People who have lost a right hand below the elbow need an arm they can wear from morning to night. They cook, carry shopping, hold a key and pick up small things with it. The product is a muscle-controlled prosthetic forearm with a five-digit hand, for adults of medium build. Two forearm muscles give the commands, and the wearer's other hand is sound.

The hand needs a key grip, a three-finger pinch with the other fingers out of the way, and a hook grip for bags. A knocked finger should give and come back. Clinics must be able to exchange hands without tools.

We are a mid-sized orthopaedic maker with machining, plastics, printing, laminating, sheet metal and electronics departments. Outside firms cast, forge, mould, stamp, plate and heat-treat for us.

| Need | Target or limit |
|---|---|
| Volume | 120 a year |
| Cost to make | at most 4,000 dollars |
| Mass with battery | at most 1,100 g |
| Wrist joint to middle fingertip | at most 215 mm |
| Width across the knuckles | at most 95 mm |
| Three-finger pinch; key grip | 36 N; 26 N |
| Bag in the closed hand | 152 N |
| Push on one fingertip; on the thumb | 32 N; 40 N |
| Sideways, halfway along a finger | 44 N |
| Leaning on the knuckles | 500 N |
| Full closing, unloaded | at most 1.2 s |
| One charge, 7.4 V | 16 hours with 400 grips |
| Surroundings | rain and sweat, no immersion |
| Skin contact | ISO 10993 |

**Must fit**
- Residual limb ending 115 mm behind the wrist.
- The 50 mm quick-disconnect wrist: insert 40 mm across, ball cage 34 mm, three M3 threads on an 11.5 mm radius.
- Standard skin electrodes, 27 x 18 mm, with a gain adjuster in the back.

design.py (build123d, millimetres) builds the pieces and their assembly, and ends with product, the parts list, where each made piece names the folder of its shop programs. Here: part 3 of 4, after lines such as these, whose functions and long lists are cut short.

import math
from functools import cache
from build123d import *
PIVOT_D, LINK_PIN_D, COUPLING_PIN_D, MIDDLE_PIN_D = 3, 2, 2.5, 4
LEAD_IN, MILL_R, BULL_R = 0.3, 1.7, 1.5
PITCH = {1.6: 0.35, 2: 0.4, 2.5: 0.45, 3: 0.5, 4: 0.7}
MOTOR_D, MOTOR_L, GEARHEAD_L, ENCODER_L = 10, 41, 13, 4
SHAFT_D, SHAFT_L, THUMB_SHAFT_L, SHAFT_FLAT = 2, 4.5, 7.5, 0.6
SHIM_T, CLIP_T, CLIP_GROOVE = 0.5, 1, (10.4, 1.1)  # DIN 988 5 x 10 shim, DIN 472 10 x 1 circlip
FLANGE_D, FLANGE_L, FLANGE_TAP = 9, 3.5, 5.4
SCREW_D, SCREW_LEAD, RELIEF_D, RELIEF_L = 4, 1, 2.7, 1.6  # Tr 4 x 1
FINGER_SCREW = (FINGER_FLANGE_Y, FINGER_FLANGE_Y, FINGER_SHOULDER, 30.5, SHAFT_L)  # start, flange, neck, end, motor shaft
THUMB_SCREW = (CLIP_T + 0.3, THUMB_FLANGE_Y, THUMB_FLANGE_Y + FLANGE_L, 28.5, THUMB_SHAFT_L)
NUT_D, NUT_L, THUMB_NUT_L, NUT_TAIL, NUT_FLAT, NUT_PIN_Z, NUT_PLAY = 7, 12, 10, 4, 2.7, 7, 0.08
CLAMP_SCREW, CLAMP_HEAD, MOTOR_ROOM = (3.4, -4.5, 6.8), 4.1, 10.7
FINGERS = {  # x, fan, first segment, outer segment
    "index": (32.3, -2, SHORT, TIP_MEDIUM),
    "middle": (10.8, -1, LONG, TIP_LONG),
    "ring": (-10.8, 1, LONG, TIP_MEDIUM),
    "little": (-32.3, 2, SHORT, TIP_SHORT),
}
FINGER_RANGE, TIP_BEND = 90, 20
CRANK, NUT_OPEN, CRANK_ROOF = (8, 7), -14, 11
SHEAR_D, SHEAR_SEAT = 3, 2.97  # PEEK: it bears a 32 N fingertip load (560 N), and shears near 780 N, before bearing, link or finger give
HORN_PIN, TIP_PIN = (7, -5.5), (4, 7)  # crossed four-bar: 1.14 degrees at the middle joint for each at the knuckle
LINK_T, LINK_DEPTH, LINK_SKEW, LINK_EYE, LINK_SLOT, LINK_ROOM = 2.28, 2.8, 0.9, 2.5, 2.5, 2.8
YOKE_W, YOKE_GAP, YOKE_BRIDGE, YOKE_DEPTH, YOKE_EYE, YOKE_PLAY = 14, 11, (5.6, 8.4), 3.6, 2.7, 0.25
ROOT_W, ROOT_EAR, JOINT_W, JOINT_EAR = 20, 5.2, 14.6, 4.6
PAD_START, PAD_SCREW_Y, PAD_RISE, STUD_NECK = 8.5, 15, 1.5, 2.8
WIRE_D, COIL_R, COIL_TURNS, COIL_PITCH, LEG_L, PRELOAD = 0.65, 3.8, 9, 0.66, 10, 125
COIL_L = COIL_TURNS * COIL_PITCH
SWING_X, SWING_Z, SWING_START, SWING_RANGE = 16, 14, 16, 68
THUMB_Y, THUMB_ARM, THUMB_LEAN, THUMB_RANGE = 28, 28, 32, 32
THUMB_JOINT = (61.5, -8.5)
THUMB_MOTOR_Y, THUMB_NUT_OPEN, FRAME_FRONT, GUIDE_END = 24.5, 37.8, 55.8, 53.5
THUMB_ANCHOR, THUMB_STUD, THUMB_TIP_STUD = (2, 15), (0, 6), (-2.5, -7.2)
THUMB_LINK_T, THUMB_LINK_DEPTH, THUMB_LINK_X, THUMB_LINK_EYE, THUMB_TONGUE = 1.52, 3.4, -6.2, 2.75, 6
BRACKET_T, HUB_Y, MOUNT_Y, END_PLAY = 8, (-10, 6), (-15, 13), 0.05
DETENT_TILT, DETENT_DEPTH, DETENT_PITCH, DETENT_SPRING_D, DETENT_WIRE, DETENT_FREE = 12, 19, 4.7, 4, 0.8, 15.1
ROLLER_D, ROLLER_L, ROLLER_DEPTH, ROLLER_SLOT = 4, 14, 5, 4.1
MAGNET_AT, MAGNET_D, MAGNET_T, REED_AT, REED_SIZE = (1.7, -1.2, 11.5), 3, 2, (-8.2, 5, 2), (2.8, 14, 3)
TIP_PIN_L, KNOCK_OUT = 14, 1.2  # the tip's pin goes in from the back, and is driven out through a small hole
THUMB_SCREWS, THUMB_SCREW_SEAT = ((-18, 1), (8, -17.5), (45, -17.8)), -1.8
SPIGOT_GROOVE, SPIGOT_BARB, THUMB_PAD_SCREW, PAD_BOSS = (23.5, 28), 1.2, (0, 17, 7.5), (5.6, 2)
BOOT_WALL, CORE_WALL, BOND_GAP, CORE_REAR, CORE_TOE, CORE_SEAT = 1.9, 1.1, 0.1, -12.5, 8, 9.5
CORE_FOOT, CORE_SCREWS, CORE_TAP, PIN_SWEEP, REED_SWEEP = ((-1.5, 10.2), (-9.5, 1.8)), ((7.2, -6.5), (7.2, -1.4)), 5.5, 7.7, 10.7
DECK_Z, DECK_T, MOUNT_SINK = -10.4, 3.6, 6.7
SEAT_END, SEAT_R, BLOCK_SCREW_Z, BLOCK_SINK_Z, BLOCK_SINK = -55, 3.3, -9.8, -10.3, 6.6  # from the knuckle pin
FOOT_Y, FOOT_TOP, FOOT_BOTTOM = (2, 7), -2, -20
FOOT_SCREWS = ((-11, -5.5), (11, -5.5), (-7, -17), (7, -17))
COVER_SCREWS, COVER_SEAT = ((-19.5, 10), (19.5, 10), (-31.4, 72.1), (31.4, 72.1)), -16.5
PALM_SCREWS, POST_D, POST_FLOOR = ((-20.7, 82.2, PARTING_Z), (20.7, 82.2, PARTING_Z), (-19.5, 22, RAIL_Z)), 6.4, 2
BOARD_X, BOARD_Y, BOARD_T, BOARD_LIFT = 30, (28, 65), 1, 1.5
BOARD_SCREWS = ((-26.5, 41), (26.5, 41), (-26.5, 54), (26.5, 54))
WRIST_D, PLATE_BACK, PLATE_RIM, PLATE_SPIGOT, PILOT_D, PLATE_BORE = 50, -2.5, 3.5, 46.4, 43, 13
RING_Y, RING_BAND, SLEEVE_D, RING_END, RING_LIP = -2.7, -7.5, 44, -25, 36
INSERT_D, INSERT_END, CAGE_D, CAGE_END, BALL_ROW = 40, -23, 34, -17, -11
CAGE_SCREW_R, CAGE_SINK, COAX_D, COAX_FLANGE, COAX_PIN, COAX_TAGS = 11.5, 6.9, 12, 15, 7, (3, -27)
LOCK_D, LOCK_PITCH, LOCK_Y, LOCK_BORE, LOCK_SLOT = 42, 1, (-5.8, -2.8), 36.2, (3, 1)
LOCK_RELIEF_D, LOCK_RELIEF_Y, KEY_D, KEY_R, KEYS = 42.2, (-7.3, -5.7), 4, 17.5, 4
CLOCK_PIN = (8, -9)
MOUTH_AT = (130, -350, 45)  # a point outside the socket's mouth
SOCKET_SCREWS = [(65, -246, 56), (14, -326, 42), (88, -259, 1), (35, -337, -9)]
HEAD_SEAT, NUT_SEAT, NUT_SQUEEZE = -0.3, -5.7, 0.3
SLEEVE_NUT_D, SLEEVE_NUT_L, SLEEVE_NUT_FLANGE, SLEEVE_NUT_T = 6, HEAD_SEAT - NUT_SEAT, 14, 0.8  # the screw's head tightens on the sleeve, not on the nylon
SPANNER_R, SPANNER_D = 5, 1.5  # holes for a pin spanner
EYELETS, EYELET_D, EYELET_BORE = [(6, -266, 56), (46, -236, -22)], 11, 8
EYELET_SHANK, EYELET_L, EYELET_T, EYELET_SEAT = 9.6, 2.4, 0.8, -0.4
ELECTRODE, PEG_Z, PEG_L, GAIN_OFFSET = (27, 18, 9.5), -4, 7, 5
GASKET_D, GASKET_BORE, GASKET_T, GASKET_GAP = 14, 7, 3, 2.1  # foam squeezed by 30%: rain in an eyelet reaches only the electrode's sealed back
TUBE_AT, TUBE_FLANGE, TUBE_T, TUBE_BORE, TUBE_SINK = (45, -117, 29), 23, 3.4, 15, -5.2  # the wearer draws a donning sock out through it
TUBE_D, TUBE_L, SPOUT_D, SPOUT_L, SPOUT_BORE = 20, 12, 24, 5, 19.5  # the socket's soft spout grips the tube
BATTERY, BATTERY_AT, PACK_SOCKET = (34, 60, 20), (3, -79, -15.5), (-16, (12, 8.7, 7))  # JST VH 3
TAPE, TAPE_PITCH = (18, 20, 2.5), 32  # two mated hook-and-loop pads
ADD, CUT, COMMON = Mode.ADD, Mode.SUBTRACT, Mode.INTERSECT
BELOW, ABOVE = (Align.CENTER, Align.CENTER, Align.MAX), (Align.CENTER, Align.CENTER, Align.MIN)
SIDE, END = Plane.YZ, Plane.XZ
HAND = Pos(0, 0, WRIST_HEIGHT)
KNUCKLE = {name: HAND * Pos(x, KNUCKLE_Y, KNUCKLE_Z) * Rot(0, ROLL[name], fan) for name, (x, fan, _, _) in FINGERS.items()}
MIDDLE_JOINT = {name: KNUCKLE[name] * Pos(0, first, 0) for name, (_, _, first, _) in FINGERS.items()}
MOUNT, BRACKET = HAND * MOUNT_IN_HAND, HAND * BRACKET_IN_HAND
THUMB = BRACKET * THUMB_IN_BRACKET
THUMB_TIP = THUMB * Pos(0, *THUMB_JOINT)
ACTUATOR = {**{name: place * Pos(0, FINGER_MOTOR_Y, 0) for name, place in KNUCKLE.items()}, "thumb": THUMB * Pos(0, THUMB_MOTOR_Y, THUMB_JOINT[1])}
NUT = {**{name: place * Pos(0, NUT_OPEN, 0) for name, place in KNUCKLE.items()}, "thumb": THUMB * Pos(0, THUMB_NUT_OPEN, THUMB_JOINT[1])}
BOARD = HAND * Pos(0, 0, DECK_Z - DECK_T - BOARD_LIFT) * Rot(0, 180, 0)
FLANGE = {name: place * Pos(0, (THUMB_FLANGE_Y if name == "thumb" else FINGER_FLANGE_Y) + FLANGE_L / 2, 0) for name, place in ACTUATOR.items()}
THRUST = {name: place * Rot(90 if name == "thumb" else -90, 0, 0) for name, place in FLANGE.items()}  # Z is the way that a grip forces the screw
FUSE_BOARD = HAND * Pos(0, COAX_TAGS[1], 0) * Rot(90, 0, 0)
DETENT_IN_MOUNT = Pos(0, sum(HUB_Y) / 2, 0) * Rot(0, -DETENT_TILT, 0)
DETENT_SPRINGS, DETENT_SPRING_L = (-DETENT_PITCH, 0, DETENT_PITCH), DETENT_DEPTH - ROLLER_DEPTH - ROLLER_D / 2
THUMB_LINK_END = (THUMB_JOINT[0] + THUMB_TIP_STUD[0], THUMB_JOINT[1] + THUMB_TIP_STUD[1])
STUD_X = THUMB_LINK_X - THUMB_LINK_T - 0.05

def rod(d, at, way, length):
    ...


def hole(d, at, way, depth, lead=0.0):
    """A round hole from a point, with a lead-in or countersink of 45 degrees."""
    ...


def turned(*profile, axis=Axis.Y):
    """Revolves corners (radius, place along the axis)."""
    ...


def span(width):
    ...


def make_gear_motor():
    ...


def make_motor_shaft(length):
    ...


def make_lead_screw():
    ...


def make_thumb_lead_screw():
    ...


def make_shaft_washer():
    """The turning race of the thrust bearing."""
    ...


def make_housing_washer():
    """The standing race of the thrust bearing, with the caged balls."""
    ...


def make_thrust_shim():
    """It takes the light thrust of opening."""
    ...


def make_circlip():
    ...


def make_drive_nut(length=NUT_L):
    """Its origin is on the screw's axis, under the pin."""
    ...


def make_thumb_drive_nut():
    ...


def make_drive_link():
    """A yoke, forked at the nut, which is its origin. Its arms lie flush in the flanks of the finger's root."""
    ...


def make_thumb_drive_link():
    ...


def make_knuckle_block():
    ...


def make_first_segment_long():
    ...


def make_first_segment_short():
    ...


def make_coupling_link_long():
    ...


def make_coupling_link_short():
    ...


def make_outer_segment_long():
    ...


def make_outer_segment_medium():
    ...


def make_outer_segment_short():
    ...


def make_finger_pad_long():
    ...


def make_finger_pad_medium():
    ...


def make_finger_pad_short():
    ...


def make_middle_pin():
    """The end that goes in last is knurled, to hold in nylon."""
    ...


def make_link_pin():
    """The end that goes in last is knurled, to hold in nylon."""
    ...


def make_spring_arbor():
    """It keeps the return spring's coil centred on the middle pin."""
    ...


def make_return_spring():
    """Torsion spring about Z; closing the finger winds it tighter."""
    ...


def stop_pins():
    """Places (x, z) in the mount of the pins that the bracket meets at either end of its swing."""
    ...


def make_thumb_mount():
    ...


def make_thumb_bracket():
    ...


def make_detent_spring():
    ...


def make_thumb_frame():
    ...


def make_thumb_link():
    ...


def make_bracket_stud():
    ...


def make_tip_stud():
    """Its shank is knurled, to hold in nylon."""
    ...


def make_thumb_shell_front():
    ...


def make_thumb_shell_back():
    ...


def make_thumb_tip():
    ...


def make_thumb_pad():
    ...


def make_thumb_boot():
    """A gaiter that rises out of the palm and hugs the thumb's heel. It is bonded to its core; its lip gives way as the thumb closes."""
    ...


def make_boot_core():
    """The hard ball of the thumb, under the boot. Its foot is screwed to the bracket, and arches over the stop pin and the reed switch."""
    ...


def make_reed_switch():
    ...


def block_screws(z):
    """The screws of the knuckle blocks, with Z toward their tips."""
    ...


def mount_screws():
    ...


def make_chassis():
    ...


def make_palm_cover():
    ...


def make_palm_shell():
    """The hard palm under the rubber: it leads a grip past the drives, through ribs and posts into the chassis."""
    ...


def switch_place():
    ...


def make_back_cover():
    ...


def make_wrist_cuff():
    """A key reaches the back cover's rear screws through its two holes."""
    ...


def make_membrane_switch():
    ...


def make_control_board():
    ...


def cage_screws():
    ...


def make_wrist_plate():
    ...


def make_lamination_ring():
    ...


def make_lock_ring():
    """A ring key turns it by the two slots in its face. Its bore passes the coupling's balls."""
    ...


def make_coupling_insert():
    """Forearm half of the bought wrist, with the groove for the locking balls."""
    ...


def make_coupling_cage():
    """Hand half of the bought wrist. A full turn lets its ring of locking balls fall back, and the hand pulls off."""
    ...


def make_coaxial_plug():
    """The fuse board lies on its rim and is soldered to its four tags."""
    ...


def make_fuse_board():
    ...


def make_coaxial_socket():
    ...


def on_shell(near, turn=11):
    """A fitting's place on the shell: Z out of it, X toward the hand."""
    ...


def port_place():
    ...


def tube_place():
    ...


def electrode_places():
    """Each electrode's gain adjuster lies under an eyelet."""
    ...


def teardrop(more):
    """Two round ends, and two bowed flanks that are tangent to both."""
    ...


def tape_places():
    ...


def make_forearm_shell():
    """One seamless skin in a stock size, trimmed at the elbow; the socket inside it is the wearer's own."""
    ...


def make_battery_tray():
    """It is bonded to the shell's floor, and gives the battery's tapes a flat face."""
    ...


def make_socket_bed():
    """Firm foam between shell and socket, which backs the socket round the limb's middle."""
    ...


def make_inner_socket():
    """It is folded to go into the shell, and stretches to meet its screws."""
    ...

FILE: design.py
def make_sleeve_nut():
    with BuildPart() as nut:
        r = SLEEVE_NUT_D / 2
        turned((2, -SLEEVE_NUT_T), (SLEEVE_NUT_FLANGE / 2, -SLEEVE_NUT_T), (SLEEVE_NUT_FLANGE / 2, 0), (r, 0), (r, SLEEVE_NUT_L - LEAD_IN),
               (r - LEAD_IN, SLEEVE_NUT_L), (2, SLEEVE_NUT_L), axis=Axis.Z)
        for x in span(2 * SPANNER_R):
            hole(SPANNER_D, (x, 0, 0), (0, 0, -1), SLEEVE_NUT_T)
    return nut.part


def make_eyelet():
    with BuildPart() as eyelet:
        r, shank = EYELET_BORE / 2, EYELET_SHANK / 2
        turned((r, -EYELET_L), (shank - LEAD_IN, -EYELET_L), (shank, LEAD_IN - EYELET_L), (shank, 0), (EYELET_D / 2, 0), (EYELET_D / 2, EYELET_T), (r, EYELET_T), axis=Axis.Z)
    return eyelet.part


def make_donning_tube():
    with BuildPart() as tube:
        r, bore = TUBE_D / 2, TUBE_BORE / 2
        turned((bore, -TUBE_L), (r - 0.7, -TUBE_L), (r, 0.7 - TUBE_L), (r, 0), (TUBE_FLANGE / 2 - 0.5, 0), (TUBE_FLANGE / 2, 0.5), (TUBE_FLANGE / 2, TUBE_T),
               (bore + 0.5, TUBE_T), (bore, TUBE_T - 0.5), axis=Axis.Z)
    return tube.part


def make_charging_port():
    with BuildPart() as port:
        extrude(teardrop(0), 2.6)
        chamfer(port.edges().group_by(Axis.Z)[-1], 0.8)
        extrude(Pos(0, 0, 2.6) * teardrop(-2.4), -0.8, mode=CUT)
        extrude(teardrop(-3), 2.5)  # power button
        extrude(teardrop(-2.5), -7)
        with Locations((0, 0, 2.5)):
            with Locations((-9, -3.8), (-10.5, 0), (-9, 3.8), (8, 0), (11.5, 0)):  # contacts and lamps
                Hole(0.7, 0.4)
            Hole(1.2, 0.2)  # dimple
    return port.part


def make_electrode():
    """Its back is at z = 0; three contacts face the skin, and a rubber peg stands out at each end."""
    length, width, height = ELECTRODE
    with BuildPart() as electrode:
        with BuildSketch():
            RectangleRounded(length, width, 4)
        extrude(amount=-height)
        with BuildSketch(Plane.XY.offset(-height)):
            SlotOverall(13, 3.5, rotation=90)
            with GridLocations(19, 0, 2, 1):
                SlotOverall(7, 3.5, rotation=90)
        extrude(amount=-0.6)
        add(rod(3, (-length / 2 - PEG_L, 0, PEG_Z), (1, 0, 0), length + 2 * PEG_L))
        hole(4.5, (-GAIN_OFFSET, 0, 0), (0, 0, -1), 0.8)  # gain adjuster
    return electrode.part


def make_electrode_gasket():
    """Self-adhesive closed-cell foam, round the gain adjuster; drawn free."""
    with BuildPart() as gasket:
        Cylinder(GASKET_D / 2, GASKET_T)
        Hole(GASKET_BORE / 2)
    return gasket.part


def make_battery_tape():
    with BuildPart() as tape:
        Box(*TAPE, align=ABOVE)
    return tape.part


def make_battery():
    with BuildPart() as battery:
        Box(*BATTERY, align=ABOVE)
        fillet(battery.edges().filter_by(Axis.Y), 5)
        with Locations((0, PACK_SOCKET[0], BATTERY[2])):
            Box(*PACK_SOCKET[1], align=BELOW, mode=CUT)
    return battery.part


# ======================================================================== Standard parts
def make_dowel(d, length):
    with BuildPart() as pin:
        Cylinder(d / 2, length, align=ABOVE)
        chamfer(pin.edges().filter_by(GeomType.CIRCLE), d / 10)
    return pin.part


def make_screw(kind, d, length):
    r = d / 2
    head = {"cap": [(r, 0), (0.85 * d + 0.2, 0), (0.85 * d + 0.2, 0.9 * d), (0.75 * d + 0.2, d)],
            "countersunk": [(r, -0.62 * d), (1.116 * d, 0)],
            "button": [(r, 0), (0.95 * d, 0), (0.95 * d, 0.08 * d), (0.86 * d, 0.24 * d), (0.65 * d, 0.43 * d), (0.39 * d, 0.55 * d)],
            "pan": [(r, 0), (0.95 * d, 0), (0.95 * d, 0.48 * d), (0.65 * d, 0.83 * d)],
            "set": [(r, 0)]}[kind]
    point = [(0.1 * d, -length), (r, 0.8 * d - length)] if kind == "pan" else [(0.38 * d, -length), (r, 0.12 * d - length)]
    with BuildPart() as screw:
        turned((0, -length), *point, *head, (0, head[-1][1]), axis=Axis.Z)
        with BuildSketch(Plane.XY.offset(head[-1][1])):
            if kind == "pan":
                Rectangle(d, d / 4)
                Rectangle(d / 4, d)
            else:
                RegularPolygon({"cap": 0.39, "set": 0.23}.get(kind, 0.31) * d, 6, major_radius=False)
        extrude(amount=-0.45 * d, mode=CUT)
    return screw.part


# ======================================================================== Assembly
def pin_at(place, at, length=0):
    """Lays a piece's Z along a link's X, centred on it."""
    return place * Pos(-length / 2, *at) * Rot(0, 90, 0)


def link_at(place, a, b, x=0):
    """Lays a link's Y from a to b."""
    return place * Pos(x, *a) * Rot(math.degrees(math.atan2(b[1] - a[1], b[0] - a[0])), 0, 0)


def coupling_at(name):
    return link_at(KNUCKLE[name], HORN_PIN, (FINGERS[name][2] + TIP_PIN[0], TIP_PIN[1]), -LINK_T / 2) * SIDE.location


ALONG_Y, DOWN = Rot(-90, 0, 0), Rot(180, 0, 0)

if __name__ == "__main__":
    motor, motor_shaft, lead_screw, drive_nut = make_gear_motor(), make_motor_shaft(SHAFT_L), make_lead_screw(), make_drive_nut()
    shaft_washer, housing_washer, thrust_shim = make_shaft_washer(), make_housing_washer(), make_thrust_shim()
    knuckle_block, drive_link, return_spring = make_knuckle_block(), make_drive_link(), make_return_spring()
    spring_arbor, middle_pin, link_pin, detent_spring = make_spring_arbor(), make_middle_pin(), make_link_pin(), make_detent_spring()
    first_long, first_short, link_long, link_short = make_first_segment_long(), make_first_segment_short(), make_coupling_link_long(), make_coupling_link_short()
    outer_medium, pad_medium = make_outer_segment_medium(), make_finger_pad_medium()
    sleeve_nut, eyelet, electrode, gasket, tape = make_sleeve_nut(), make_eyelet(), make_electrode(), make_electrode_gasket(), make_battery_tape()
    dowel, screw = cache(make_dowel), cache(make_screw)
    under, detent = DECK_Z - DECK_T, MOUNT * DETENT_IN_MOUNT

    assembly = Compound(children=[
        HAND * make_forearm_shell(),  # Forearm shell-1
        HAND * make_inner_socket(),  # Inner socket-1
        HAND * make_socket_bed(),  # Socket bed-1
        *[HAND * on_shell(at) * Pos(0, 0, HEAD_SEAT) * screw("button", 4, 6) for at in SOCKET_SCREWS],  # Socket screw
        *[HAND * on_shell(at) * Pos(0, 0, NUT_SEAT) * sleeve_nut for at in SOCKET_SCREWS],  # Sleeve nut
        *[HAND * on_shell(at) * Pos(0, 0, EYELET_SEAT) * eyelet for at in EYELETS],  # Eyelet
        *[HAND * place * electrode for place in electrode_places()],  # Electrode
        *[HAND * place * Pos(-GAIN_OFFSET, 0, GASKET_GAP / 2) * gasket for place in electrode_places()],  # Electrode gasket
        HAND * port_place() * make_charging_port(),  # Charging port-1
        HAND * tube_place() * make_donning_tube(),  # Donning tube-1
        HAND * Pos(BATTERY_AT) * make_battery(),  # Battery-1
        *[HAND * Pos(at) * tape for at in tape_places()],  # Battery tape

        HAND * make_battery_tray(),  # Battery tray-1
        HAND * make_lamination_ring(),  # Lamination ring-1
        HAND * make_lock_ring(),  # Lock ring-1
        HAND * make_coupling_insert(),  # Coupling insert-1
        HAND * make_coupling_cage(),  # Coupling cage-1
        HAND * make_coaxial_plug(),  # Coaxial plug-1
        FUSE_BOARD * make_fuse_board(),  # Fuse board-1
        HAND * make_coaxial_socket(),  # Coaxial socket-1
        HAND * make_wrist_plate(),  # Wrist plate-1
        *[HAND * Pos(x, FOOT_Y[0] - 0.1, z) * ALONG_Y * screw("countersunk", 3, 10) for x, z in cage_screws()],  # Cage screw
        HAND * Pos(CLOCK_PIN[0], PLATE_BACK + 0.5, CLOCK_PIN[1]) * ALONG_Y * dowel(2, 8),  # Clocking pin-1
        HAND * make_chassis(),  # Chassis-1
        *[HAND * Pos(x, FOOT_Y[1], z) * ALONG_Y * screw("cap", 3, 8) for x, z in FOOT_SCREWS],  # Foot screw
        BOARD * make_control_board(),  # Control board-1
        *[BOARD * Pos(x, y, BOARD_T) * screw("cap", 2, 4) for x, y in BOARD_SCREWS],  # Board screw
        HAND * make_palm_shell(),  # Palm shell-1
        *[HAND * Pos(x, y, z + POST_FLOOR) * screw("cap", 2, 6) for x, y, z in PALM_SCREWS],  # Palm screw
        HAND * make_palm_cover(),  # Palm cover-1
        HAND * make_back_cover(),  # Back cover-1
        *[HAND * Pos(x, y, COVER_SEAT) * DOWN * screw("cap", 2, 5) for x, y in COVER_SCREWS],  # Cover screw
        HAND * make_wrist_cuff(),  # Wrist cuff-1
        HAND * switch_place() * make_membrane_switch(),  # Membrane switch-1
        *[place * knuckle_block for place in KNUCKLE.values()],  # Knuckle block
        *[HAND * head.location * DOWN * screw("countersunk", 2.5, 6) for head in block_screws(BLOCK_SCREW_Z)],  # Block screw
        *[ACTUATOR[name] * motor for name in FINGERS],  # Finger motor
        *[ACTUATOR[name] * motor_shaft for name in FINGERS],  # Finger motor shaft
        ACTUATOR["thumb"] * motor,  # Thumb motor-1
        ACTUATOR["thumb"] * make_motor_shaft(THUMB_SHAFT_L),  # Thumb motor shaft-1
        *[ACTUATOR[name] * lead_screw for name in FINGERS],  # Lead screw
        ACTUATOR["thumb"] * make_thumb_lead_screw(),  # Thumb lead screw-1
        *[place * Pos(0, 0, SHAFT_FLAT + 4) * screw("set", 2, 4) for place in FLANGE.values()],  # Flange set screw
        *[place * Pos(0, 0, FLANGE_L / 2) * shaft_washer for place in THRUST.values()],  # Bearing shaft washer
        *[place * Pos(0, 0, FLANGE_L / 2) * housing_washer for place in THRUST.values()],  # Bearing housing washer
        *[place * Pos(0, 0, -FLANGE_L / 2 - SHIM_T) * thrust_shim for place in THRUST.values()],  # Thrust shim
        ACTUATOR["thumb"] * make_circlip(),  # Circlip-1
        *[place * Pos(CLAMP_SCREW) * Rot(0, 90, 0) * screw("cap", 2, 8) for place in ACTUATOR.values()],  # Clamp screw
        *[NUT[name] * drive_nut for name in FINGERS],  # Drive nut
        NUT["thumb"] * make_thumb_drive_nut(),  # Thumb drive nut-1
        *[pin_at(place, (0, NUT_PIN_Z), 8) * dowel(2, 8) for place in NUT.values()],  # Nut pin
        *[NUT[name] * Pos(0, 0, NUT_PIN_Z) * drive_link for name in FINGERS],  # Drive link
        *[pin_at(place, CRANK, YOKE_W) * dowel(SHEAR_D, YOKE_W) for place in KNUCKLE.values()],  # Shear pin
        *[pin_at(place, (0, 0), ROOT_W) * dowel(PIVOT_D, ROOT_W) for place in KNUCKLE.values()],  # Knuckle pin
        *[pin_at(place, HORN_PIN, 6) * dowel(2.5, 6) for place in KNUCKLE.values()],  # Horn pin
        *[KNUCKLE[name] * first_long for name in ("middle", "ring")],  # First segment long
        *[KNUCKLE[name] * first_short for name in ("index", "little")],  # First segment short
        *[coupling_at(name) * link_long for name in ("middle", "ring")],  # Coupling link long
        *[coupling_at(name) * link_short for name in ("index", "little")],  # Coupling link short
        *[pin_at(place, (0, 0)) * DOWN * middle_pin for place in MIDDLE_JOINT.values()],  # Middle pin
        *[pin_at(place, (0, 0)) * return_spring for place in MIDDLE_JOINT.values()],  # Return spring
        *[pin_at(place, (0, 0)) * DOWN * spring_arbor for place in MIDDLE_JOINT.values()],  # Spring arbor
        *[pin_at(place, TIP_PIN) * DOWN * link_pin for place in MIDDLE_JOINT.values()],  # Link pin
        MIDDLE_JOINT["middle"] * make_outer_segment_long(),  # Outer segment long-1
        *[MIDDLE_JOINT[name] * outer_medium for name in ("index", "ring")],  # Outer segment medium
        MIDDLE_JOINT["little"] * make_outer_segment_short(),  # Outer segment short-1
        MIDDLE_JOINT["middle"] * make_finger_pad_long(),  # Finger pad long-1
        *[MIDDLE_JOINT[name] * pad_medium for name in ("index", "ring")],  # Finger pad medium
        MIDDLE_JOINT["little"] * make_finger_pad_short(),  # Finger pad short-1
        *[place * Pos(0, PAD_SCREW_Y, PAD_RISE + 2.5) * screw("pan", 1.6, 6.5) for place in MIDDLE_JOINT.values()],  # Pad screw
        MOUNT * make_thumb_mount(),  # Thumb mount-1
        *[HAND * Pos(x, y, under) * DOWN * screw("countersunk", 3, 14) for x, y in mount_screws()],  # Mount screw
        MOUNT * Pos(0, MOUNT_Y[0], 0) * ALONG_Y * dowel(3, 28),  # Swing shaft-1
        *[MOUNT * Pos(x, MOUNT_Y[0], z) * ALONG_Y * dowel(2, 28) for x, z in stop_pins()],  # Stop pin
        detent * Pos(0, -ROLLER_L / 2, -ROLLER_DEPTH) * ALONG_Y * dowel(ROLLER_D, ROLLER_L),  # Detent roller-1
        *[detent * Pos(0, y, -DETENT_DEPTH) * detent_spring for y in DETENT_SPRINGS],  # Detent spring
        MOUNT * Pos(REED_AT) * make_reed_switch(),  # Reed switch-1
        BRACKET * make_thumb_bracket(),  # Thumb bracket-1
        BRACKET * make_boot_core(),  # Boot core-1
        *[BRACKET * Pos(x, y, CORE_SEAT) * screw("cap", 2, 10) for x, y in CORE_SCREWS],  # Core screw
        BRACKET * Pos(MAGNET_AT) * dowel(MAGNET_D, MAGNET_T),  # Magnet-1
        BRACKET * make_thumb_boot(),  # Thumb boot-1
        THUMB * make_thumb_frame(),  # Thumb frame-1
        pin_at(THUMB, (0, 0), 20) * dowel(3, 20),  # Thumb pin-1
        pin_at(THUMB, THUMB_ANCHOR, 8) * dowel(3, 8),  # Anchor pin-1
        link_at(THUMB, (THUMB_NUT_OPEN, THUMB_JOINT[1] + NUT_PIN_Z), THUMB_ANCHOR) * make_thumb_drive_link(),  # Thumb drive link-1
        link_at(THUMB, THUMB_STUD, THUMB_LINK_END, THUMB_LINK_X - THUMB_LINK_T) * SIDE.location * make_thumb_link(),  # Thumb link-1
        pin_at(THUMB * Pos(STUD_X, 0, 0), THUMB_STUD) * make_bracket_stud(),  # Bracket stud-1
        pin_at(THUMB * Pos(STUD_X, 0, 0), THUMB_LINK_END) * make_tip_stud(),  # Tip stud-1
        THUMB * make_thumb_shell_front(),  # Thumb shell front-1
        THUMB * make_thumb_shell_back(),  # Thumb shell back-1
        *[THUMB * Pos(THUMB_SCREW_SEAT, *at) * Rot(0, -90, 0) * screw("pan", 2.2, 6.5) for at in THUMB_SCREWS],  # Shell screw
        THUMB_TIP * make_thumb_tip(),  # Thumb tip-1
        pin_at(THUMB_TIP, (0, 0), TIP_PIN_L) * dowel(3, TIP_PIN_L),  # Thumb tip pin-1
        THUMB_TIP * Rot(THUMB_LEAN, 0, 0) * make_thumb_pad(),  # Thumb pad-1
        THUMB_TIP * Rot(THUMB_LEAN, 0, 0) * Pos(THUMB_PAD_SCREW) * screw("pan", 1.6, 6.5),  # Pad screw-5
    ])

    # -------------------------------------------------------------------- Product
    def at(place, *point):
        return list((place * Pos(*point)).position)

    def way(place, *direction):
        return list(((place * Pos(*direction)).position - place.position).normalized())

    def copies(name, count):
        return [f"{name}-{k + 1}" for k in range(count)]

    def made(name, material, finish, **more):
        return {name: {"folder": name.lower().replace(" ", "_"), "material": material, "finish": finish, **more}}

    def thread(male, d, pitch, start, end):
        return {"male": male, "d": d, "pitch": pitch, "from": list(start), "to": list(end)}

    def screw_thread(neck, end):
        return thread(True, SCREW_D, SCREW_LEAD, (0, end, 0), (0, neck + RELIEF_L, 0))

    def nut_thread(length):
        return thread(False, SCREW_D, SCREW_LEAD, (0, -NUT_TAIL, 0), (0, length - NUT_TAIL, 0))

    def put(names, place=None, direction=None, travel=None):
        step = {"put": [names] if isinstance(names, str) else names}
        return {**step, "from": way(place, *direction), "travel": travel} if travel else step

    def through_mouth(name, place, inward):
        return {"put": [name], "path": [[inward * v for v in way(place, 0, 0, -1)], list(Vector(MOUTH_AT) - Vector(at(place, 0, 0, -inward - 5)))]}

    def hinge(name, on, moves, place, point=(0, 0, 0), axis=(1, 0, 0), **more):
        return {"name": name, "type": "hinge", "on": on, "moves": moves, "at": at(place, *point), "axis": way(place, *axis), **more}

    ALLOY, STAINLESS, SCREW_STEEL, NYLON, RUBBER = "aluminium 7075-T6", "stainless steel 303", "stainless steel 17-4PH", "#232325 plastic", "#28282a rubber"
    pieces = {
        **made("Forearm shell", "PA6", "#161618 paint"),
        **made("Battery tray", "PA12", NYLON),
        **made("Socket bed", "foam", RUBBER),
        **made("Inner socket", "silicone", "#1b1b1c rubber"),
        **made("Sleeve nut", STAINLESS, "stainless steel"),
        **made("Eyelet", "aluminium 6061-T6", "aluminium"),
        **made("Donning tube", "ABS", "#0d1018 plastic"),
        **made("Lamination ring", "aluminium 6061-T6", "aluminium", threads=[thread(False, LOCK_D, LOCK_PITCH, (0, RING_Y, 0), (0, LOCK_RELIEF_Y[1], 0))]),
        **made("Lock ring", STAINLESS, "stainless steel", threads=[thread(True, LOCK_D, LOCK_PITCH, *((0, y, 0) for y in LOCK_Y[::-1]))]),
        **made("Wrist plate", ALLOY, "aluminium"),
        **made("Chassis", ALLOY, "aluminium"),
        **made("Control board", "FR4", "green"),
        **made("Fuse board", "FR4", "green"),
        **made("Palm shell", "PA12", NYLON),
        **made("Palm cover", "rubber EPDM", RUBBER),
        **made("Wrist cuff", "rubber EPDM", RUBBER),
        **made("Back cover", "PA12", "#1c1c1e paint"),
        **made("Knuckle block", ALLOY, "aluminium"),
        **made("Lead screw", SCREW_STEEL, "stainless steel", threads=[screw_thread(*FINGER_SCREW[2:4])]),
        **made("Thumb lead screw", SCREW_STEEL, "stainless steel", threads=[screw_thread(*THUMB_SCREW[2:4])]),
        **made("Drive nut", "phosphor bronze", "bronze", threads=[nut_thread(NUT_L)]),
        **made("Thumb drive nut", "phosphor bronze", "bronze", threads=[nut_thread(THUMB_NUT_L)]),
        **made("Drive link", ALLOY, "#232325 anodised"),
        **made("Spring arbor", "acetal (POM)", NYLON),
        **made("First segment long", "PA6-GF30", NYLON),
        **made("First segment short", "PA6-GF30", NYLON),
        **made("Coupling link long", "stainless steel 304", "stainless steel"),
        **made("Coupling link short", "stainless steel 304", "stainless steel"),
        **made("Return spring", "stainless spring steel 301", "stainless steel", flexible=True),
        **made("Middle pin", STAINLESS, "stainless steel"),
        **made("Link pin", "phosphor bronze", "bronze"),
        **made("Outer segment long", "PA12", NYLON),
        **made("Outer segment medium", "PA12", NYLON),
        **made("Outer segment short", "PA12", NYLON),
        **made("Finger pad long", "silicone", RUBBER),
        **made("Finger pad medium", "silicone", RUBBER),
        **made("Finger pad short", "silicone", RUBBER),
        **made("Thumb mount", ALLOY, "black anodised aluminium"),
        **made("Detent spring", "spring steel", "steel"),
        **made("Thumb bracket", ALLOY, "black anodised aluminium"),
        **made("Boot core", "PA12", NYLON),
        **made("Thumb boot", "rubber EPDM", RUBBER),
        **made("Thumb frame", ALLOY, "black anodised aluminium"),
        **made("Thumb drive link", ALLOY, "black anodised aluminium"),
        **made("Thumb link", "stainless steel 304", "stainless steel"),
        **made("Bracket stud", "phosphor bronze", "bronze"),
        **made("Tip stud", "phosphor bronze", "bronze"),
        **made("Thumb shell front", "PA12", "#28282a plastic"),
        **made("Thumb shell back", "PA12", "#28282a plastic"),
        **made("Thumb tip", "PA12", "#28282a plastic"),
        **made("Thumb pad", "silicone", RUBBER),
        **{name: {"bought": size} for name, size in {
            "Cage screw": "ISO10642 M3x10", "Foot screw": "ISO4762 M3x8", "Board screw": "ISO4762 M2x4", "Block screw": "ISO10642 M2.5x6",
            "Flange set screw": "ISO4026 M2x4", "Palm screw": "ISO4762 M2x6",
            "Clamp screw": "ISO4762 M2x8", "Mount screw": "ISO10642 M3x14", "Shell screw": "TAPPING 2.2x6.5",
            "Clocking pin": "ISO2338 2x8", "Magnet": "MAGNET 3x2",
        }.items()},
        **{name: {"bought": f"hardened dowel pin ISO 8734 {size}", "material": "stainless steel 420, hardened", "finish": "stainless steel"} for name, size in {
            "Nut pin": "2 x 8", "Knuckle pin": "3 x 20", "Horn pin": "2.5 x 6", "Swing shaft": "3 x 28", "Stop pin": "2 x 28", "Thumb pin": "3 x 20",
            "Anchor pin": "3 x 8", "Thumb tip pin": "3 x 14", "Detent roller": "4 x 14",
        }.items()},
        **{f"Bearing {race} washer": {"bought": "thrust ball bearing F5-10M, 5 x 10 x 4, grooved races", "material": "bearing steel 100Cr6", "finish": "steel", "grams": grams}
           for race, grams in (("shaft", 0.5), ("housing", 0.8))},
        "Thrust shim": {"bought": "shim washer DIN 988 5 x 10 x 0.5", "material": "spring steel", "finish": "steel"},
        "Circlip": {"bought": "internal circlip DIN 472 10 x 1", "material": "spring steel", "finish": "blackened steel", "flexible": True},
        "Shear pin": {"bought": "PEEK dowel pin 3 x 14", "material": "PEEK", "finish": "#b09a72 plastic", "grams": 0.1},
        "Cover screw": {"bought": "ISO4762 M2x5", "finish": "black stainless steel"},
        "Core screw": {"bought": "ISO4762 M2x10", "finish": "stainless steel"},  # A2, which leaves the magnet's field alone
        "Socket screw": {"bought": "ISO7380 M4x6", "finish": "stainless steel"},
        "Pad screw": {"bought": "TAPPING 1.6x6.5", "finish": "blackened steel"},
        **{f"{digit} motor{part}": {"bought": f"coreless DC gear motor 10 mm, 6 V 2.7 W, planetary {ratio}:1, 41 mm long with sealed magnetic encoder, and leads", "material": "steel", "finish": "steel", "grams": grams}
           for digit, ratio in (("Finger", 22), ("Thumb", 25)) for part, grams in (("", 19), (" shaft", 0.2))},
        "Coupling insert": {"bought": "quick-disconnect wrist coupling 40 mm with detent brake and twist release", "material": "aluminium", "finish": "brass", "grams": 30},
        "Coupling cage": {"bought": "quick-disconnect wrist coupling 40 mm with detent brake and twist release", "material": "steel", "finish": "steel", "grams": 58,
                          "threads": [thread(False, 3, PITCH[3], (x, PLATE_BACK, z), (x, PLATE_BACK - 8, z)) for x, z in cage_screws()]},
        "Coaxial plug": {"bought": "coaxial slip ring connector, 4 poles, 5 A", "material": "plastic", "finish": "black plastic", "grams": 7},
        "Coaxial socket": {"bought": "coaxial slip ring connector, 4 poles, 5 A", "material": "plastic", "finish": "black plastic", "grams": 4},
        "Electrode": {"bought": "myoelectric skin electrode with amplifier and rubber pegs, IP67, for 7.4 V packs", "material": "plastic", "finish": "#d8cdb8 plastic", "grams": 4.5},
        "Battery": {"bought": "lithium polymer battery pack 7.4 V 2350 mAh with protection board and thermistor", "material": "plastic", "finish": "#d5d7da plastic", "grams": 92},
        "Electrode gasket": {"bought": "self-adhesive closed-cell foam washer 14 x 7 x 3", "material": "foam", "finish": "black rubber", "grams": 0.1},
        "Battery tape": {"bought": "self-adhesive hook-and-loop tape, 20 mm, mated pair", "material": "fabric", "finish": "black fabric", "grams": 0.3},
        "Charging port": {"bought": "magnetic charging port with power switch and lamp, 8.4 V 5 A", "material": "ABS", "finish": "#eda55c plastic", "grams": 9},
        "Membrane switch": {"bought": "oval membrane push switch 25 x 19 mm, self-adhesive, with leads", "material": "PET", "finish": "dark grey plastic", "grams": 0.5},
        "Reed switch": {"bought": "moulded reed switch 14 x 3 mm with leads", "material": "plastic", "finish": "black plastic", "grams": 0.3},
    }

    bodies = {
        "forearm": ["Forearm shell-1"],
        "palm": ["Coupling cage-1", "Coaxial socket-1", "Wrist plate-1", "Clocking pin-1", "Chassis-1", "Control board-1", "Palm shell-1", "Palm cover-1", "Wrist cuff-1", "Back cover-1",
                 "Membrane switch-1", "Thumb mount-1", "Swing shaft-1", "Reed switch-1", *copies("Detent spring", 3), *copies("Palm screw", 3), *copies("Cage screw", 3), *copies("Foot screw", 4),
                 *copies("Board screw", 4), *copies("Cover screw", 4), *copies("Block screw", 8), *copies("Mount screw", 2), *copies("Stop pin", 2)],
        "detent roller": ["Detent roller-1"],
        "thumb bracket": ["Thumb bracket-1", "Boot core-1", *copies("Core screw", 2), "Magnet-1", "Thumb boot-1", "Anchor pin-1", "Bracket stud-1"],
        "thumb": ["Thumb frame-1", "Circlip-1", "Thumb pin-1", "Thumb tip pin-1", "Thumb shell front-1", "Thumb shell back-1", *copies("Shell screw", 3)],
        "thumb tip": ["Thumb tip-1", "Thumb pad-1", "Pad screw-5", "Tip stud-1"],
        "thumb link": ["Thumb link-1"],
        "thumb drive link": ["Thumb drive link-1"],
    }
    # Machine screws, set screws and the lock ring go in with threadlocker; lead screws, guides and the detent are greased
    joins = [
        ["Lamination ring-1", "Forearm shell-1", "glue"], ["Charging port-1", "Forearm shell-1", "glue"],
        ["Donning tube-1", "Forearm shell-1", "glue"], ["Donning tube-1", "Inner socket-1", "press"],
        *[[name, other, "glue"] for name in copies("Battery tape", 2) for other in ("Battery tray-1", "Battery-1")],
        ["Battery tray-1", "Forearm shell-1", "glue"], ["Socket bed-1", "Forearm shell-1", "glue"],
        *[[*pair, "glue"] for pair in zip(copies("Electrode gasket", 2), copies("Electrode", 2))],
        *[[name, "Forearm shell-1", "glue"] for name in copies("Eyelet", 2)], *[[name, "Inner socket-1", "snap"] for name in copies("Electrode", 2)],
        ["Coaxial plug-1", "Coupling insert-1", "press"],  # pushed in and held by the clip that it is sold with
        ["Fuse board-1", "Coaxial plug-1", "solder"], ["Coaxial socket-1", "Coupling cage-1", "press"], ["Clocking pin-1", "Wrist plate-1", "press"],
        ["Palm cover-1", "Palm shell-1", "snap"], ["Wrist cuff-1", "Palm cover-1", "glue"], ["Membrane switch-1", "Back cover-1", "glue"],
        *[[name, "Thumb mount-1", "press"] for name in ("Swing shaft-1", *copies("Stop pin", 2))], ["Reed switch-1", "Thumb mount-1", "glue"],
        ["Magnet-1", "Boot core-1", "glue"], ["Thumb boot-1", "Boot core-1", "glue"], ["Anchor pin-1", "Thumb bracket-1", "press"],
        ["Bracket stud-1", "Thumb bracket-1", "press"], ["Thumb pin-1", "Thumb frame-1", "press"], ["Thumb tip pin-1", "Thumb frame-1", "press"],
        ["Thumb pad-1", "Thumb tip-1", "snap"], ["Tip stud-1", "Thumb tip-1", "press"], ["Circlip-1", "Thumb frame-1", "snap"],
    ]
    joints = [
        hinge("wrist", "forearm", "palm", HAND, (0, BALL_ROW, 0), (0, 1, 0), holds_by=["Coupling insert-1", "Coupling cage-1"]),
        hinge("thumb swing", "palm", "thumb bracket", MOUNT, axis=(0, -1, 0), range=[0, SWING_RANGE], holds_by=["Detent roller-1", "Thumb bracket-1"]),
        {"name": "thumb detent", "type": "slide", "on": "palm", "moves": "detent roller", "at": at(detent, 0, 0, -ROLLER_DEPTH), "axis": way(detent, 0, 0, -1),
         "range": [0, BRACKET_T / 2 + ROLLER_SLOT - ROLLER_DEPTH - ROLLER_D / 2]},
        hinge("thumb", "thumb bracket", "thumb", THUMB, range=[0, THUMB_RANGE]),
        hinge("thumb tip", "thumb", "thumb tip", THUMB_TIP),
        hinge("thumb link", "thumb bracket", "thumb link", THUMB, (THUMB_LINK_X - THUMB_LINK_T / 2, *THUMB_STUD)),
    ]
    stops = [
        *[{"joint": "thumb swing", "at": end, "between": ["Thumb bracket-1", pin]} for end, pin in zip((0, SWING_RANGE), copies("Stop pin", 2))],
    ]
    loops = [
        {"between": ["thumb link", "thumb tip"], "at": at(THUMB, THUMB_LINK_X - THUMB_LINK_T / 2, *THUMB_LINK_END), "axis": way(THUMB, 1, 0, 0)},
        {"between": ["thumb drive link", "thumb bracket"], "at": at(THUMB, 0, *THUMB_ANCHOR), "axis": way(THUMB, 1, 0, 0)},
    ]
    springs = [{"copy": name, "from": ["palm", at(detent, 0, y, -DETENT_DEPTH)], "to": ["detent roller", at(detent, 0, y, DETENT_SPRING_L - DETENT_DEPTH)]}
               for name, y in zip(copies("Detent spring", 3), DETENT_SPRINGS)]
    couples, drives, order = [], [], []

    # One linear actuator for each digit
    for k, (name, place) in enumerate(ACTUATOR.items(), 1):
        digit, carrier, n = ("Thumb", "thumb", 1) if name == "thumb" else ("Finger", "palm", k)
        case, shaft = f"{digit} motor-{n}", f"{digit} motor shaft-{n}"
        spindle, nut = ("Thumb lead screw-1", "Thumb drive nut-1") if name == "thumb" else (f"Lead screw-{k}", f"Drive nut-{k}")
        races, shim, grub = [f"Bearing shaft washer-{k}", f"Bearing housing washer-{k}"], f"Thrust shim-{k}", f"Flange set screw-{k}"
        bodies[carrier] += [case, shim, races[1], f"Clamp screw-{k}"]
        bodies[f"{name} screw"] = [spindle, shaft, grub, races[0]]
        bodies[f"{name} nut"] = [nut, f"Nut pin-{k}"]
        joins += [[races[0], spindle, "press"], [f"Nut pin-{k}", nut, "press"], [case, "Thumb frame-1" if name == "thumb" else f"Knuckle block-{k}", "clamp"]]
        joints += [hinge(f"{name} screw", carrier, f"{name} screw", FLANGE[name], axis=(0, 1, 0)),
                   {"name": f"{name} nut", "type": "slide", "on": carrier, "moves": f"{name} nut", "at": at(NUT[name], 0, 0, 0), "axis": way(place, 0, 1, 0)}]
        couples.append({"follows": f"{name} screw", "drive": f"{name} nut", "ratio": -360 / SCREW_LEAD, "between": [spindle, nut]})
        # At 7.4 V a motor idles at 21800 rpm, and at its 1.8 A limit it gives 5.6 mNm; the gearhead passes 80%.
        # Greased bronze (friction 0.11) makes 272 N of that in the thread (thumb 309), and leaves 235 N at the nut's pin (thumb 265).
        # The screws lock themselves and hold a load without current, so there are no brakes.
        # The controller watches the encoders during a hold, and drives a nut back once it has crept 0.1 mm.
        # A finger's crank changes from 7 to 10.8 mm over the stroke; torques and speeds are means
        rated, peak, speed = (1.4, 4.2, 52) if name == "thumb" else (0.75, 2.2, 96)
        drives.append({"joint": name, "by": [case, shaft], "rated": rated, "peak": peak, "speed": speed, "brake": False})
        steps = [put(spindle), put(races, THRUST[name], (0, 0, 1), 30), put(shim, THRUST[name], (0, 0, -1), 25), put(nut, place, (0, 1, 0), 25)]
        motor_steps = [put([case, shaft], place, (0, -1, 0), 45), put(grub, place, (0, 0, 1), 10)]
        if name == "thumb":  # its motor follows the circlip, and the set screw is tightened through the frame's slit
            thumb_motor_steps = motor_steps
            joints.append(hinge("thumb drive link", "thumb nut", "thumb drive link", NUT[name], (0, 0, NUT_PIN_Z)))
        else:
            steps += motor_steps
        order.append({"group": f"{name} actuator", "steps": steps})

    # The four fingers
    segments = {"index": ("short-1", "medium-1"), "middle": ("long-1", "long-1"), "ring": ("long-2", "medium-2"), "little": ("short-2", "short-1")}
    for k, (name, (near, far)) in enumerate(segments.items(), 1):
        place, middle = KNUCKLE[name], MIDDLE_JOINT[name]
        first, link, outer, pad = f"First segment {near}", f"Coupling link {near}", f"Outer segment {far}", f"Finger pad {far}"
        bodies["palm"] += [f"Knuckle block-{k}", f"Knuckle pin-{k}", f"Horn pin-{k}"]
        bodies[name] = [first, f"Shear pin-{k}", f"Middle pin-{k}", f"Return spring-{k}", f"Spring arbor-{k}"]
        bodies[f"{name} tip"] = [outer, pad, f"Link pin-{k}", f"Pad screw-{k}"]
        bodies[f"{name} link"] = [link]
        bodies[f"{name} drive link"] = [f"Drive link-{k}"]
        joins += [[f"Knuckle pin-{k}", f"Knuckle block-{k}", "press"], [f"Horn pin-{k}", f"Knuckle block-{k}", "press"], [f"Middle pin-{k}", first, "press"],
                  [f"Link pin-{k}", outer, "press"], [pad, outer, "snap"], [f"Shear pin-{k}", first, "press"]]
        joints += [hinge(name, "palm", name, place, range=[0, FINGER_RANGE]), hinge(f"{name} tip", name, f"{name} tip", middle),
                   hinge(f"{name} link", "palm", f"{name} link", place, (0, *HORN_PIN)), hinge(f"{name} drive link", name, f"{name} drive link", place, (0, *CRANK))]
        stops.append({"joint": name, "at": 0, "between": [first, f"Knuckle block-{k}"]})
        loops += [{"between": [f"{name} link", f"{name} tip"], "at": at(middle, 0, *TIP_PIN), "axis": way(place, 1, 0, 0)},
                  {"between": [f"{name} nut", f"{name} drive link"], "at": at(NUT[name], 0, 0, NUT_PIN_Z), "axis": way(place, 1, 0, 0)}]
        springs.append({"copy": f"Return spring-{k}", "from": [name, at(middle, -COIL_L / 2, -LEG_L, -COIL_R)], "to": [f"{name} tip", at(middle, COIL_L / 2, LEG_L, -COIL_R)]})
        order += [
            {"group": f"{name} tip", "steps": [put(outer), put(pad, place, (0, 0, 1), 15), put(f"Pad screw-{k}", place, (0, 0, 1), 12)]},
            {"group": f"{name} spring", "steps": [put(f"Return spring-{k}"), put(f"Spring arbor-{k}", place, (1, 0, 0), 10)]},
            {"group": f"{name} root", "steps": [
                put(first),
                put(f"Drive link-{k}", place, (0, 0, 1), 10),
                put(f"Shear pin-{k}", place, (1, 0, 0), 16)]},
            {"group": f"{name} finger", "steps": [
                put(f"Knuckle block-{k}"),
                put(f"@{name} actuator", place, (0, -1, 0), 45),
                put(f"Clamp screw-{k}", place, (1, 0, 0), 14),
                put(link, place, (0, 1, 0), 10),
                put(f"Horn pin-{k}", place, (1, 0, 0), 10),
                put(f"@{name} root", place, (0, 1, 0.25), 55),
                put(f"Knuckle pin-{k}", place, (1, 0, 0), 20),
                put(f"Nut pin-{k}", place, (1, 0, 0), 10),
                put(f"@{name} spring", place, (0, 1, 0), 16),
                put(f"@{name} tip", place, (0, 1, 0), 16),
                put(f"Middle pin-{k}", place, (1, 0, 0), 16),
                put(f"Link pin-{k}", place, (1, 0, 0), 12)]}]

    order += [
        {"group": "thumb", "steps": [
            put("Thumb frame-1"),
            put("@thumb actuator", THUMB, (0, -1, 0), 65),
            put("Circlip-1", THUMB, (0, -1, 0), 35),
            *thumb_motor_steps,
            put("Clamp screw-5", THUMB, (1, 0, 0), 14),
            put("Thumb bracket-1", BRACKET, (-1, 0, 0), 15),
            put("Thumb pin-1", THUMB, (1, 0, 0), 20),
            put("Thumb drive link-1", THUMB, (0, 0.3, 1), 20),
            put(["Nut pin-5", "Anchor pin-1"], THUMB, (1, 0, 0), 12),
            put("Thumb tip-1", THUMB, (0, 1, 0), 15),
            put("Thumb tip pin-1", THUMB, (-1, 0, 0), 20),
            put("Thumb pad-1", HAND, (0, 1, 0), 30),
            put("Pad screw-5", THUMB_TIP * Rot(THUMB_LEAN, 0, 0), (0, 0, 1), 12),
            put("Thumb link-1", THUMB, (-1, 0, 0), 8),
            put(["Bracket stud-1", "Tip stud-1"], THUMB, (-1, 0, 0), 12),
            put("Thumb shell front-1", THUMB, (1, 0, 0), 20),
            put("Thumb shell back-1", THUMB, (-1, 0, 0), 20),
            put(copies("Shell screw", 3), THUMB, (-1, 0, 0), 18)]},
        {"group": "thumb unit", "steps": [
            put("Thumb mount-1"),
            put(copies("Detent spring", 3), detent, (0, 0, 1), 28),
            put("Detent roller-1", detent, (0, 0, 1), 15),
            put("Reed switch-1", HAND, (-1, 0, 0), 5),
            put("@thumb", BRACKET, (1, 0, 1), 20),
            put(["Swing shaft-1", *copies("Stop pin", 2)], HAND, (0, 1, 0), 30)]},
        {"group": "wrist insert", "steps": [put("Coupling insert-1"), put("Coaxial plug-1", HAND, (0, -1, 0), 30), put("Fuse board-1", HAND, (0, -1, 0), 6)]},
        {"group": "battery", "steps": [put("Battery-1"), put(copies("Battery tape", 2), HAND, (0, 0, -1), 5)]},
        *[{"group": f"electrode {k}", "steps": [put(f"Electrode-{k}"), put(f"Electrode gasket-{k}", place, (0, 0, 1), 5)]} for k, place in enumerate(electrode_places(), 1)],
        {"group": "hand", "steps": [
            put("Coupling cage-1"),
            put("Coaxial socket-1", HAND, (0, 1, 0), 20),
            put("Wrist plate-1", HAND, (0, 1, 0), 10),
            put([*copies("Cage screw", 3), "Clocking pin-1"], HAND, (0, 1, 0), 14),
            put("Chassis-1", HAND, (0, 1, 0), 10),
            put(copies("Foot screw", 4)[:2], HAND, (0, 1, 0), 95),
            {"put": copies("Foot screw", 4)[2:], "path": [[0, 10, 0], [0, 0, -20]]},
            *[step for k, (name, place) in enumerate(KNUCKLE.items())
              for step in (put(f"@{name} finger", place, (0, 0, 1), 30), put(copies("Block screw", 8)[2 * k:2 * k + 2], place, (0, 0, -1), 12))],
            put("@thumb unit", HAND, (0, 0, 1), 40),
            put(copies("Mount screw", 2), HAND, (0, 0, -1), 20),
            put("Control board-1", HAND, (0, 0, -1), 12),
            put(copies("Board screw", 4), HAND, (0, 0, -1), 12),
            put("Palm shell-1", HAND, (0, 0, 1), 35),
            put(copies("Palm screw", 3), HAND, (0, 0, 1), 32),
            put("Palm cover-1", HAND, (0, 0, 1), 45),  # stretched over the thumb once the leads are laid, then buttoned and hooked on
            {"put": ["Boot core-1"], "path": [[1.5 * v for v in way(BRACKET, -1, 0, 0.2)], [30 * v for v in way(BRACKET, 0, 0, 1)]]},
            put([*copies("Core screw", 2), "Magnet-1"], BRACKET, (0, 0, 1), 16),
            {"put": ["Thumb boot-1"], "path": [[30 * v for v in way(BRACKET, 1, 0, 0.3)], [110 * v for v in way(THUMB, 0, 1, 0)]]},  # drawn over the thumb like a sleeve
            put("Back cover-1", HAND, (0, 0, -1), 30),
            put("Membrane switch-1", switch_place(), (0, 0, 1), 6),  # its lead has been fed through the window
            put(copies("Cover screw", 4), HAND, (0, 0, -1), 16),
            put("Wrist cuff-1", HAND, (0, 0, -1), 30)]},
        put("Forearm shell-1"),
        {"put": ["Battery tray-1"], "path": [[0, 0, 12], [0, 110, 0]]},
        {"put": ["@battery"], "path": [[0, 0, 4], [29, -183, 29.5], [106, -110, 11]]},
        put("Lamination ring-1", HAND, (0, 1, 0), 25),
        put("Charging port-1", port_place(), (0, 0, 1), 12),
        {"put": ["Socket bed-1"], "path": [[10, -55, 4], [140, -200, 35]]},  # squeezed through the mouth, over the leads
        {"put": ["Inner socket-1"], "path": [[40, -95, 12], [110, -265, 35]]},
        *[through_mouth(f"@electrode {k}", place, 22) for k, place in enumerate(electrode_places(), 1)],
        *[step for nut, bolt, place in zip(copies("Sleeve nut", 4), copies("Socket screw", 4), map(on_shell, SOCKET_SCREWS))
          for step in (through_mouth(nut, place, 25), put(bolt, place, (0, 0, 1), 8))],
        *[put(name, place, (0, 0, 1), 6) for name, place in zip(copies("Eyelet", 2), map(on_shell, EYELETS))],
        put("Donning tube-1", tube_place(), (0, 0, 1), 25),
        put("@wrist insert", HAND, (0, 1, 0), 45),
        put("Lock ring-1", HAND, (0, 1, 0), 10),
        put("@hand", HAND, (0, 1, 0), 25),  # pushed in until the coupling's balls lock
    ]

    # Supply: the 7.4 V pack (its protection board trips at 5 A) feeds the port's switch, the fuse board, the wrist's slip ring and the control board's 4 A fuse.
    # The motor rail feeds five bridges, which chop at 1.8 A for the last 0.2 s of a grip; the controller keeps their draw under 4 A.
    # A regulator gives 3.3 V and 60 mA to controller, radio and five encoders.
    # Each motor (0.65 A without end) and its encoder have one eight-wire lead, with two wires and two 1 A contacts for each pole.
    # Each electrode takes the switched supply through its own 50 mA resettable fuse on the fuse board, and returns one signal.
    # Both boards are varnished, and the forearm's plugs go in with silicone grease.
    # The reed switch reports the thumb's position, and the membrane switch changes the grip. The port's button cuts all drives.
    def on_board(reference, board="Control board-1", **more):
        return {"board": board, "ref": reference, **more}

    def end_on(copy, by, place, point, out, row, **more):
        return {"on": copy, "by": by, "at": at(place, *point), "out": way(place, *out), "row": way(place, *row), **more}

    def taped(copy, place, point, along, **more):
        return {"by": "tape", "on": copy, "at": at(place, *point), "along": way(place, *along), **more}

    def tied(copy, place, point, along, **more):
        return {"tie": copy, "at": at(place, *point), "along": way(place, *along), **more}

    def motor_wires(k):
        cores = (*2 * [(f"M{k}_A", "red", 0.33)], *2 * [(f"M{k}_B", "black", 0.33)], ("GND", "blue", 0.01), ("+3V3", "brown", 0.01), (f"ENC{k}_A", "yellow", 0.001), (f"ENC{k}_B", "green", 0.001))
        return [[net, f"board.{pin}", f"motor.{pin}", f"AWG{30 if pin < 5 else 32} silicone {colour}", amps] for pin, (net, colour, amps) in enumerate(cores, 1)]

    harnesses = [
        *[{"name": f"{name.capitalize()} motor lead", "after": "Board screw-1",
           "ends": {"board": on_board(f"J{k + 1}", keyed="each lead reaches only its own socket"),
                    "motor": end_on(f"Finger motor-{k}", "lead", ACTUATOR[name], (0, ENCODER_L / 2 - MOTOR_L, 0.1 - MOTOR_D / 2), (0, 0, -1), (-1, 0, 0), pitch=0.8)},
           "runs": [["board", 17, "motor"]], "wires": motor_wires(k)}
          for k, name in enumerate(FINGERS, 1)],

        {"name": "Wrist lead", "after": "Board screw-1",
         "ends": {"board": on_board("J1"), "ring": end_on("Coaxial socket-1", "lead", HAND, (0, COAX_TAGS[0], -2), (0, 1, 0), (-1, 0, 0), pitch=1.3)},
         "runs": [["board", 40, "ring"]],
         "wires": [[net, f"board.{pin}", f"ring.{pin}", size, amps] for pin, (net, size, amps) in enumerate((
             *2 * [("VBAT", "AWG24 silicone red", 2)], *2 * [("GND", "AWG24 silicone black", 2)],
             ("EMG_OPEN", "AWG28 silicone white", 0.001), ("EMG_CLOSE", "AWG28 silicone grey", 0.001)), 1)]},
        {"name": "Thumb motor lead", "after": "Tip stud-1",
         "ends": {"board": on_board("J6", after="Board screw-1"),
                  "motor": end_on("Thumb motor-1", "lead", ACTUATOR["thumb"], (MOTOR_D / 2 - 0.1, ENCODER_L / 2 - MOTOR_L, 0), (1, 1, 0), (0, 0, 1), pitch=0.8)},
         "holds": {"bracket": tied("Thumb bracket-1", BRACKET, (14, 2.5, 5.3), (-1, 0, 0)),
                   "mount": tied("Thumb mount-1", MOUNT, (4.5, 14.3, -7), (0, 0, -1), after="Swing shaft-1"),
                   "deck": taped("Chassis-1", HAND, (20.4, 58, -8.9), (0, 1, 0), after="Mount screw-1")},
         "runs": [["motor", 45, at(THUMB, 7.8, -3, -8), at(THUMB, 8, 5.5, -4.5), at(THUMB, 8, 5.5, 3.5), "bracket",
                   36, at(BRACKET, 6.5, 8, 8.5), at(BRACKET, 4, 16, 6), "mount", 27, "deck", 23, at(HAND, 21.6, 73, -13.5), "board"]],
         "wires": motor_wires(5)},
        {"name": "Reed switch lead", "after": "Swing shaft-1",
         "ends": {"board": on_board("J7", after="Board screw-1"),
                  "reed": end_on("Reed switch-1", "lead", MOUNT * Pos(REED_AT), (0, REED_SIZE[1] / 2, 0), (0, 1, 0), (0, 0, 1), pitch=0.8)},
         "holds": {"mount": {**taped("Thumb mount-1", MOUNT, (1.2, 13.9, -12), (0, 0, -1)), "by": "glue"}},
         "runs": [["reed", 21, at(MOUNT, -4.5, 16.5, -1.5), "mount", 50, at(HAND, 17.8, 50, -9), at(HAND, 17.8, 64, -9.2), at(HAND, 18, 71, -14), "board"]],
         "wires": [["REED", "board.1", "reed.1", "AWG32 silicone white", 0.001], ["GND", "board.2", "reed.2", "AWG32 silicone black", 0.001]]},
        {"name": "Button lead", "after": "Board screw-1",
         "ends": {"board": on_board("J8"), "button": end_on("Membrane switch-1", "lead", HAND * switch_place(), (0, -3.5, -1.9), (0, -1, 0), (1, 0, 0), pitch=0.8)},
         "runs": [["board", 72, at(HAND, 0, 74, -16.5), at(HAND, -12, 74, -16.5), at(HAND, -22, 66, -19.5), at(HAND, -18, 56, -20.5), "button"]],
         "wires": [["BUTTON", "board.1", "button.1", "AWG32 silicone white", 0.001], ["GND", "board.2", "button.2", "AWG32 silicone black", 0.001]]},
        # The forearm's leads are long enough to be plugged with the wrist drawn out
        {"name": "Battery lead", "after": "Charging port-1",
         "ends": {"port": end_on("Charging port-1", "lead", HAND * port_place(), (12, 0, -7), (2, 0, -1), (0, 1, 0), pitch=2),
                  "pack": end_on("Battery-1", "JST VH 3", HAND * Pos(BATTERY_AT), (0, PACK_SOCKET[0], BATTERY[2]), (0, 0, 1), (1, 0, 0))},
         "runs": [["port", 88, at(HAND, -1, -125, 39), at(HAND, 2, -98, 30), "pack"]],
         "wires": [["PACK", "port.1", "pack.1", "AWG20 silicone red", 4], ["GND", "port.2", "pack.2", "AWG20 silicone black", 4], ["NTC", "port.3", "pack.3", "AWG22 silicone white", 0.001]]},
